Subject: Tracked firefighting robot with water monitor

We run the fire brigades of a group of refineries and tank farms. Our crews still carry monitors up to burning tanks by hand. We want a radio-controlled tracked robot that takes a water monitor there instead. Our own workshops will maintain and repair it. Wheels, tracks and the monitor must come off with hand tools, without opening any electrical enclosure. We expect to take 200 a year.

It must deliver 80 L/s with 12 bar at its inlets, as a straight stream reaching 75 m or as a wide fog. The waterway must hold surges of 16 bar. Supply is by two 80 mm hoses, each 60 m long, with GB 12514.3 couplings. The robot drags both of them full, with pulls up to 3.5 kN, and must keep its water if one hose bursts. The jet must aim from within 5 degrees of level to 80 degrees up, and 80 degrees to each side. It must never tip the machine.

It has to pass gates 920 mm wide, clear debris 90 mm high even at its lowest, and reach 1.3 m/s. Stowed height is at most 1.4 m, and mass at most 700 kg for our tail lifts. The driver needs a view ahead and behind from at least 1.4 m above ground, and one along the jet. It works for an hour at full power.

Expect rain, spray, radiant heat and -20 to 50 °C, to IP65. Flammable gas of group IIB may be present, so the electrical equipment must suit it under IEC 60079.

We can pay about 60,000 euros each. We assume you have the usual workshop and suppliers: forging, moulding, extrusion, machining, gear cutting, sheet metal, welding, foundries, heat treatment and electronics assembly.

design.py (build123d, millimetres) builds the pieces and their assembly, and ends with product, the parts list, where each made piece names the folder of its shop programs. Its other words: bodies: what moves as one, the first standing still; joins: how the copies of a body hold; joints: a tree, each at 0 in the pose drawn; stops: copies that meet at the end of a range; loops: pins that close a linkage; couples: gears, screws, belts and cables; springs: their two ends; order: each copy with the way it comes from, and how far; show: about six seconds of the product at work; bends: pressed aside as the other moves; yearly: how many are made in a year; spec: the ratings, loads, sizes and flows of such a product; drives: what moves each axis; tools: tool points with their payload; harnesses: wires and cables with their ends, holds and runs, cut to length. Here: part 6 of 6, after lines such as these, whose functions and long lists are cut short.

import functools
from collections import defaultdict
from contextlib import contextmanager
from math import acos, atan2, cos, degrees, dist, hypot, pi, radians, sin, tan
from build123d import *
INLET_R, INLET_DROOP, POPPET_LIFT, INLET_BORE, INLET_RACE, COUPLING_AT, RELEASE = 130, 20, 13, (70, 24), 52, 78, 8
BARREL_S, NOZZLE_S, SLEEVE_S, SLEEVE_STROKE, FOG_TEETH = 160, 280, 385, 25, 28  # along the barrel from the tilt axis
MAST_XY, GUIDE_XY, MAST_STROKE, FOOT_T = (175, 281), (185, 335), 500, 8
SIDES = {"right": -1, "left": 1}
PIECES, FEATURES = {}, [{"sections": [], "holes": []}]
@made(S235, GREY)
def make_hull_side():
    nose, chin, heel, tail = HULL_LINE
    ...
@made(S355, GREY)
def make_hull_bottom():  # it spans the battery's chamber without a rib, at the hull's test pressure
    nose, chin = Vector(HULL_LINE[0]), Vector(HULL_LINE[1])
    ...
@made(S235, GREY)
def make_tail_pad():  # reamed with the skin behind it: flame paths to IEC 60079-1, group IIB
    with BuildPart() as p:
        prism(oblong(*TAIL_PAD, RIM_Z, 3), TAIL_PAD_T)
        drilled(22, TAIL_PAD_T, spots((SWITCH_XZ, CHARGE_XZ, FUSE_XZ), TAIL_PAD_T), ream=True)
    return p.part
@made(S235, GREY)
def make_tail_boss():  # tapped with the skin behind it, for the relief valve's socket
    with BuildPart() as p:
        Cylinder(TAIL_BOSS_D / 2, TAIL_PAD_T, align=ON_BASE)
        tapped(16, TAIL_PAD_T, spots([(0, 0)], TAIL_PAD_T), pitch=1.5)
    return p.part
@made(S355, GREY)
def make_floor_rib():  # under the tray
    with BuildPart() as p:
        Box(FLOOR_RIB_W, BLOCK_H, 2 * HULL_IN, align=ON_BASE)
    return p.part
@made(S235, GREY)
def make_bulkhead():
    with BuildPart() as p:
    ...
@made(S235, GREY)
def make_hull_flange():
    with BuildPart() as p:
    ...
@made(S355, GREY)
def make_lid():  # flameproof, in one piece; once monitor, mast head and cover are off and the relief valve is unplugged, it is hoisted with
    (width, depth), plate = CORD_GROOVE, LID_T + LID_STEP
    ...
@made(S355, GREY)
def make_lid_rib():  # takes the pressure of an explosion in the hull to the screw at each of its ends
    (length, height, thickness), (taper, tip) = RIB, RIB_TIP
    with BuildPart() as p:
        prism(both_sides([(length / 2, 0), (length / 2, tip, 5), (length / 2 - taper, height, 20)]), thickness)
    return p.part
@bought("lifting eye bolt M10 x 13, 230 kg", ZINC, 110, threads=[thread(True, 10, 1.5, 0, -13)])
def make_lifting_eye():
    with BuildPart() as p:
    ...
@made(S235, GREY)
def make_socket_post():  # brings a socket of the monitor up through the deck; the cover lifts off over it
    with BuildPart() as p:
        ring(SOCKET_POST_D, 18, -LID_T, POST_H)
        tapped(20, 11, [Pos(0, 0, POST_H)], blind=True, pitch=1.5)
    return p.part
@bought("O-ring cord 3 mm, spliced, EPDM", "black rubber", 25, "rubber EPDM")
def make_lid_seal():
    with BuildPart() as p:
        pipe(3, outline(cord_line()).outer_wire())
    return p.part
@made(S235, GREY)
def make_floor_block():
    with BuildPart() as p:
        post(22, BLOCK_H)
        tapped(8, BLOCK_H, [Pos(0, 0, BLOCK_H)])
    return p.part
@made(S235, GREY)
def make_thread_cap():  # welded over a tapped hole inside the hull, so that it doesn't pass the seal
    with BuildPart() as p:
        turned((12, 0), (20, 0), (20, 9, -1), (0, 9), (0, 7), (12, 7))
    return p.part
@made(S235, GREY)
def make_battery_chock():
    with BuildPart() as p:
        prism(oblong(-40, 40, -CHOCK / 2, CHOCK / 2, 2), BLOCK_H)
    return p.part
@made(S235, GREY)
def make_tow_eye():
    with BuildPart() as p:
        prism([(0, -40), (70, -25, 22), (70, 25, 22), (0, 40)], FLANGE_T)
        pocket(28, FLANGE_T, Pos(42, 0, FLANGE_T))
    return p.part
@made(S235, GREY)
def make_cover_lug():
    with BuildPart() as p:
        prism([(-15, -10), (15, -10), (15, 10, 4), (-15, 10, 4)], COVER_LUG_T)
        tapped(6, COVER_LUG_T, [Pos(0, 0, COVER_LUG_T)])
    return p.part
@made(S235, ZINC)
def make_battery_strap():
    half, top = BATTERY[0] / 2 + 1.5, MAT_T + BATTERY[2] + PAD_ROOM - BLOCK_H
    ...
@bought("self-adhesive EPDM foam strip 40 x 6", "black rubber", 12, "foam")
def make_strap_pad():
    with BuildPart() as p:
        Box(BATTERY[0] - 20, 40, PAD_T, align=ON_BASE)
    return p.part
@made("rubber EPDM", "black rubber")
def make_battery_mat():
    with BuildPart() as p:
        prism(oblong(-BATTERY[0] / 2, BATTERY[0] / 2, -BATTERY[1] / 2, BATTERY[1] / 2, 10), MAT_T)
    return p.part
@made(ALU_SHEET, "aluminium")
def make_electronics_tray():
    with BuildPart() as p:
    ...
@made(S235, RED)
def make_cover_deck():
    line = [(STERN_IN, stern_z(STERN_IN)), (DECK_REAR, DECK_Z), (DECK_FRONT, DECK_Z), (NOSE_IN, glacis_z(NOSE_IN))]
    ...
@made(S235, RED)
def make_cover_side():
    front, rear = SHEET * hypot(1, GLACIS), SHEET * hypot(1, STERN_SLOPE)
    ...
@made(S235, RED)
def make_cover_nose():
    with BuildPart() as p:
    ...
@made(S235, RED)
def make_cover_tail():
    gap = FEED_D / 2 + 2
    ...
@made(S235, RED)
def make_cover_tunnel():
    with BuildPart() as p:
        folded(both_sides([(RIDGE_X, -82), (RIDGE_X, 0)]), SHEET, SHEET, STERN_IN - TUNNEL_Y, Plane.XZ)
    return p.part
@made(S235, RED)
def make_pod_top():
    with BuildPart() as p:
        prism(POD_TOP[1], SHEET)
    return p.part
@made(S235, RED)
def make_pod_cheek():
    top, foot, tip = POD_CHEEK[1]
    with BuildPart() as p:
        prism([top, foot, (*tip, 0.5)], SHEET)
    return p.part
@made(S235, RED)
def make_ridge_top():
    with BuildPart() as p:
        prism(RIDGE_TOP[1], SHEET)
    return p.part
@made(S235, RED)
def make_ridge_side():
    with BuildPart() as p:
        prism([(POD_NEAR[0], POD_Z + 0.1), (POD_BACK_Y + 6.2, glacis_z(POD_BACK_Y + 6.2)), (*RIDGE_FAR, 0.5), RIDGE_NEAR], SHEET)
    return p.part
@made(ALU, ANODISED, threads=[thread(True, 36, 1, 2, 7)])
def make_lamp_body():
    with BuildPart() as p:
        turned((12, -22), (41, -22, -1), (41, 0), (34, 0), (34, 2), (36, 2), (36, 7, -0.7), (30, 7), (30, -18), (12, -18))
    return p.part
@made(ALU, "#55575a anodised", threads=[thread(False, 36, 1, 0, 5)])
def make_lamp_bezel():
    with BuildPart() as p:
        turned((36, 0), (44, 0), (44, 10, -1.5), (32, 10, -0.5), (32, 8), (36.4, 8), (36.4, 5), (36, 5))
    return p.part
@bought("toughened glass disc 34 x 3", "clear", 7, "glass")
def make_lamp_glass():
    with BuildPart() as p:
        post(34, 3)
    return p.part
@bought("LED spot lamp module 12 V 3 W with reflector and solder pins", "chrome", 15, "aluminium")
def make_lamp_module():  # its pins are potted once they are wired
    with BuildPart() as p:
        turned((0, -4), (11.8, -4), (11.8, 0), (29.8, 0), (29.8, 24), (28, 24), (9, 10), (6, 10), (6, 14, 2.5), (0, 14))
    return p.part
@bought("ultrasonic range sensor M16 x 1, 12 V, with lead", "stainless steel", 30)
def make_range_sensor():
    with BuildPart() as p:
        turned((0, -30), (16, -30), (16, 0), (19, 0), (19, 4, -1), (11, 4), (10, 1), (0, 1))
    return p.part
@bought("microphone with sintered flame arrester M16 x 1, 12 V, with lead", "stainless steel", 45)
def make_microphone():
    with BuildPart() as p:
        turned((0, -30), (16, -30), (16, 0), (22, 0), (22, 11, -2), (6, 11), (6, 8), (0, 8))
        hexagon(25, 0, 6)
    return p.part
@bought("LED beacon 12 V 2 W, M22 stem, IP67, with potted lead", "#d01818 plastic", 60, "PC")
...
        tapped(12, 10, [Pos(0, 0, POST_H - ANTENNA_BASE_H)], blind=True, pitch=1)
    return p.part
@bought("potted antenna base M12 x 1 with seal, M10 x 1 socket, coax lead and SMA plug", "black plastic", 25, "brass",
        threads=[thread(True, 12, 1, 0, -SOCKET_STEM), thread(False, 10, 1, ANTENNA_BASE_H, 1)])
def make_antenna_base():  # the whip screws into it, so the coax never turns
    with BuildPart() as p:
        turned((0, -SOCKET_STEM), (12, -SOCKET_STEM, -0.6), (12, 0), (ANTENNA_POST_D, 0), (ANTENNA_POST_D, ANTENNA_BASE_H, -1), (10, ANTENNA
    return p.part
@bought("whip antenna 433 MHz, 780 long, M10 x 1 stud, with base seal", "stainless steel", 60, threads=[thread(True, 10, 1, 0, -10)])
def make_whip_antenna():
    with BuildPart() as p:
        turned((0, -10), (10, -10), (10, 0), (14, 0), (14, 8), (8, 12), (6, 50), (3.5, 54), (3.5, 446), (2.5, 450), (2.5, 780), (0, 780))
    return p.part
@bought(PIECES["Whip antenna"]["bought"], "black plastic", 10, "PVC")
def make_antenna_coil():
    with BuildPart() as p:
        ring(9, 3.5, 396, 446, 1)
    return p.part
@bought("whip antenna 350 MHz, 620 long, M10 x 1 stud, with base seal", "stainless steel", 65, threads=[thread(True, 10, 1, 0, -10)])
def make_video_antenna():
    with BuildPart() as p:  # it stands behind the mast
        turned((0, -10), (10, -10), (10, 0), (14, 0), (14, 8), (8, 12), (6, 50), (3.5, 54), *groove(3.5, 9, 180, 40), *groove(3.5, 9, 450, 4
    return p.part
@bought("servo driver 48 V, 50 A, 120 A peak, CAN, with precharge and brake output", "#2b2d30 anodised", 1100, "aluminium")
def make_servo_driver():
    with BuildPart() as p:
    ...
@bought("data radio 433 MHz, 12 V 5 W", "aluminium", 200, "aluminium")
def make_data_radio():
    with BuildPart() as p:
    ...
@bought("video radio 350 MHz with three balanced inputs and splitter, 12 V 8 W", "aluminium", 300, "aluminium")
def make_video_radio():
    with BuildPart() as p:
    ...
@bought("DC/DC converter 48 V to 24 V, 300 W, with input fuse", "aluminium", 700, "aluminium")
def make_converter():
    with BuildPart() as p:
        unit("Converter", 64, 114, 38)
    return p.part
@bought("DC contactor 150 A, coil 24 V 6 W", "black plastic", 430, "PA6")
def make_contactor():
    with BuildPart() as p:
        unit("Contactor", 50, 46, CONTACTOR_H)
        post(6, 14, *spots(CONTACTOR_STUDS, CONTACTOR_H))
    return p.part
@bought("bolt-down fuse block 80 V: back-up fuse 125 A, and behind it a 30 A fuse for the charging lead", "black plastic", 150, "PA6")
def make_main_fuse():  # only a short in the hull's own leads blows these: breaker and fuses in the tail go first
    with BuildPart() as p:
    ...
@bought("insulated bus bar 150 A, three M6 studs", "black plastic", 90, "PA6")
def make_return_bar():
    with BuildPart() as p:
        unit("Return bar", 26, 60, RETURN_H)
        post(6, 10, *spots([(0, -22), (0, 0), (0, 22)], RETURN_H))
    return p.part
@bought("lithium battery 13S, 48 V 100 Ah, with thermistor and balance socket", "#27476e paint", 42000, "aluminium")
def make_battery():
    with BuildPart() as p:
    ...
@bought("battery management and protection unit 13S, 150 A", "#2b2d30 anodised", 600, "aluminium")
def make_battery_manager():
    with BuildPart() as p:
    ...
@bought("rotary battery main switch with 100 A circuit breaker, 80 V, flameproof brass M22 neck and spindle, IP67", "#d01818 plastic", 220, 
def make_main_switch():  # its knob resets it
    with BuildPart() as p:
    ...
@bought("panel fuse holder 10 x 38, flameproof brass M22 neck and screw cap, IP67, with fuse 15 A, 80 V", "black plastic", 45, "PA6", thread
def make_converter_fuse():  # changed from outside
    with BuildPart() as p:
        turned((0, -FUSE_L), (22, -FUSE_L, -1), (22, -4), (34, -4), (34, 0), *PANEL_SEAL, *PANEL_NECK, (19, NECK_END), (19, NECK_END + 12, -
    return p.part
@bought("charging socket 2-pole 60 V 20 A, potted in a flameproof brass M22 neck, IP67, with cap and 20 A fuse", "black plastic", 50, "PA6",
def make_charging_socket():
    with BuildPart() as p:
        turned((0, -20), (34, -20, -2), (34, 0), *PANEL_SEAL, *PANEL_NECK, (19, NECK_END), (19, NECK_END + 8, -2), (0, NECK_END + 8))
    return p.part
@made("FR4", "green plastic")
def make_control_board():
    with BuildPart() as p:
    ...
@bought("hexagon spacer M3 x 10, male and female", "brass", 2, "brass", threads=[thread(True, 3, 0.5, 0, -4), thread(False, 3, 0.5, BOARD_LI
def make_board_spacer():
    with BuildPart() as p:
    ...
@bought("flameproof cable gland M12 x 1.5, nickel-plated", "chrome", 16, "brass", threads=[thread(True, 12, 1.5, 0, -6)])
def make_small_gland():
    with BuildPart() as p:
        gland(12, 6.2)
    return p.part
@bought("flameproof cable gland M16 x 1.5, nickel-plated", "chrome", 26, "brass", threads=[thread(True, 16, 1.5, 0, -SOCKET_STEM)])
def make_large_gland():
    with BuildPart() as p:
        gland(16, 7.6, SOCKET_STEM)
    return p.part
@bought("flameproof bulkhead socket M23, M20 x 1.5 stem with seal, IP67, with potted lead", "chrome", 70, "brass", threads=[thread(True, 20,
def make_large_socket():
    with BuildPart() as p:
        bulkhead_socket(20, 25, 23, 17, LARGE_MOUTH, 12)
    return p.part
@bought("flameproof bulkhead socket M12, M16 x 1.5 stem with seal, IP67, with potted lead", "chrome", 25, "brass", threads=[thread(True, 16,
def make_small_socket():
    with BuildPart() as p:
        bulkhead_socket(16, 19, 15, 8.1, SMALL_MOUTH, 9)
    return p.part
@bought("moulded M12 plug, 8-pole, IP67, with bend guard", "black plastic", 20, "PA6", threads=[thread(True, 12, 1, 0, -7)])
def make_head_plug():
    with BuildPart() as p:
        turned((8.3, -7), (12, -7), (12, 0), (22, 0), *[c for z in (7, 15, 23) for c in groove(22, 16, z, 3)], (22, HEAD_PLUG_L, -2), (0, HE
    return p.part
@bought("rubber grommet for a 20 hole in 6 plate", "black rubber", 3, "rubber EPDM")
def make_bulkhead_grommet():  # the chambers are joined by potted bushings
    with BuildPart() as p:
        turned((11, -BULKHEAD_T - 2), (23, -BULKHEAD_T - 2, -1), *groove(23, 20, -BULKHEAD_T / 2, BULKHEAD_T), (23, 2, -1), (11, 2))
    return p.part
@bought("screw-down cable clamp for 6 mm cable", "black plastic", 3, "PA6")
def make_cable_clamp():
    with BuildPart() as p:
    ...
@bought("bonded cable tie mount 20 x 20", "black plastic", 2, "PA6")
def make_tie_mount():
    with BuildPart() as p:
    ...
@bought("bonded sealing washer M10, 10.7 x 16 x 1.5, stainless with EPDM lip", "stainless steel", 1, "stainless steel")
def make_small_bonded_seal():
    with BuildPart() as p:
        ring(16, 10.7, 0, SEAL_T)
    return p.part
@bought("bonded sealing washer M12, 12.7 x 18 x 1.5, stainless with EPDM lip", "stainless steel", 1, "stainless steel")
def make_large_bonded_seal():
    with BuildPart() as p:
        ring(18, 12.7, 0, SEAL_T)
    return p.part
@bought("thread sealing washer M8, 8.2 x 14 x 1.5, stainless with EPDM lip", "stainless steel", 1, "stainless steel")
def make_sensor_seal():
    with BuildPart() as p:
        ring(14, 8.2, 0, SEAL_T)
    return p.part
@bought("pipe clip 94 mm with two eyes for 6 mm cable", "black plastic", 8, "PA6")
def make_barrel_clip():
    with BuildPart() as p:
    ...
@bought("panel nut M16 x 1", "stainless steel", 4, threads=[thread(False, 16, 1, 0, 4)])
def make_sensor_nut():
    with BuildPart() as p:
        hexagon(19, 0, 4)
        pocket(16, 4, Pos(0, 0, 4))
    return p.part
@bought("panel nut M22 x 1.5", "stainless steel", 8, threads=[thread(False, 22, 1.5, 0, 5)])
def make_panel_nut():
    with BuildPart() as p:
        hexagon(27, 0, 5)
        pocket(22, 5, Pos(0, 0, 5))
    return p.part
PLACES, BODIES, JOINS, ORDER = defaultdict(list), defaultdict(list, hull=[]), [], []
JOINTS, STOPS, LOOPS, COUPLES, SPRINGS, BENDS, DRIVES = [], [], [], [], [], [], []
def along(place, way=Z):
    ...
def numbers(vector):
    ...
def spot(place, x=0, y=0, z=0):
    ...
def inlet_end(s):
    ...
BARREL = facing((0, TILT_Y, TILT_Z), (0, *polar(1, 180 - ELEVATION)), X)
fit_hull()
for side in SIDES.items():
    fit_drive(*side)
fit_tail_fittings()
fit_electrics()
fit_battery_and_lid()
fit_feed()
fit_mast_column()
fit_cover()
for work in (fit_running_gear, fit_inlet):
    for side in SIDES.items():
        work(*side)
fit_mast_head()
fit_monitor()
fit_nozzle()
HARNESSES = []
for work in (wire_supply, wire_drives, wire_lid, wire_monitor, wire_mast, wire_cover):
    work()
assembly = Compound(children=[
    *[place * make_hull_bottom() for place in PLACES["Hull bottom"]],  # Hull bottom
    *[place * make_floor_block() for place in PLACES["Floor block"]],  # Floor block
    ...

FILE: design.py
product = {
    "name": "Tracked firefighting robot with water monitor",
    "yearly": 200,
    "pieces": PIECES,
    "bodies": BODIES,
    "joins": JOINS,
    "joints": sorted(JOINTS, key=lambda j: (j["on"] != "hull", j["on"] == "tilt")),
    "stops": STOPS,
    "loops": LOOPS,
    "couples": COUPLES,
    "springs": SPRINGS,
    "bends": BENDS,
    "drives": DRIVES,
    "tools": [{"on": "Baffle-1", "at": spot(BARREL, z=NOZZLE_S + SPIDER_TOP + STEM_L + BAFFLE_L), "payload_kg": 3}],  # the water in the barrel
    "harnesses": HARNESSES,
    "order": ORDER,
    "show": [{"move": {"right sprocket": 360, "left sprocket": 360, "mast": MAST_STROKE}, "seconds": 2}, {"move": {"pan": 50, "tilt": 25}, "seconds": 1.5},
             {"move": {"pan": -50, "tilt": -30, "sleeve": SLEEVE_STROKE}, "seconds": 2}, {"move": {"pan": 0, "tilt": 0, "sleeve": 0, "mast": 0}, "seconds": 1.5}],
    "spec": {
        "size": [None, 830, None], "grams": 520000, "volts": 48, "watts": 3800, "ip": 65, "run_hours": 1, "use": "vehicle, outdoor, wet", "celsius": [-20, 50],
        "flows": [{"of": "water", "bar": 12, "in": spot(inlet_end(s), z=155), "out": spot(BARREL, 24, 0, NOZZLE_S + NOZZLE_L - 20), "open": {f"{side} check valve": POPPET_LIFT}, "shut": {f"{side} check valve": 0}, "bore": 8}
                  for side, s in SIDES.items()],
        "loads": [{"on": "Nozzle body-1", "newtons": 3600, "way": numbers(-along(BARREL)), "at": spot(BARREL, z=NOZZLE_S)},  # the jet's recoil at 12 bar in the pedestal
                  {"on": "Tow eye-1", "newtons": 3500, "way": [0, 1, 0]}, {"in": "Feed pipe-1", "bar": 16}, {"in": "Pedestal-1", "bar": 16}, {"in": "Loop-1", "bar": 16}]},
}
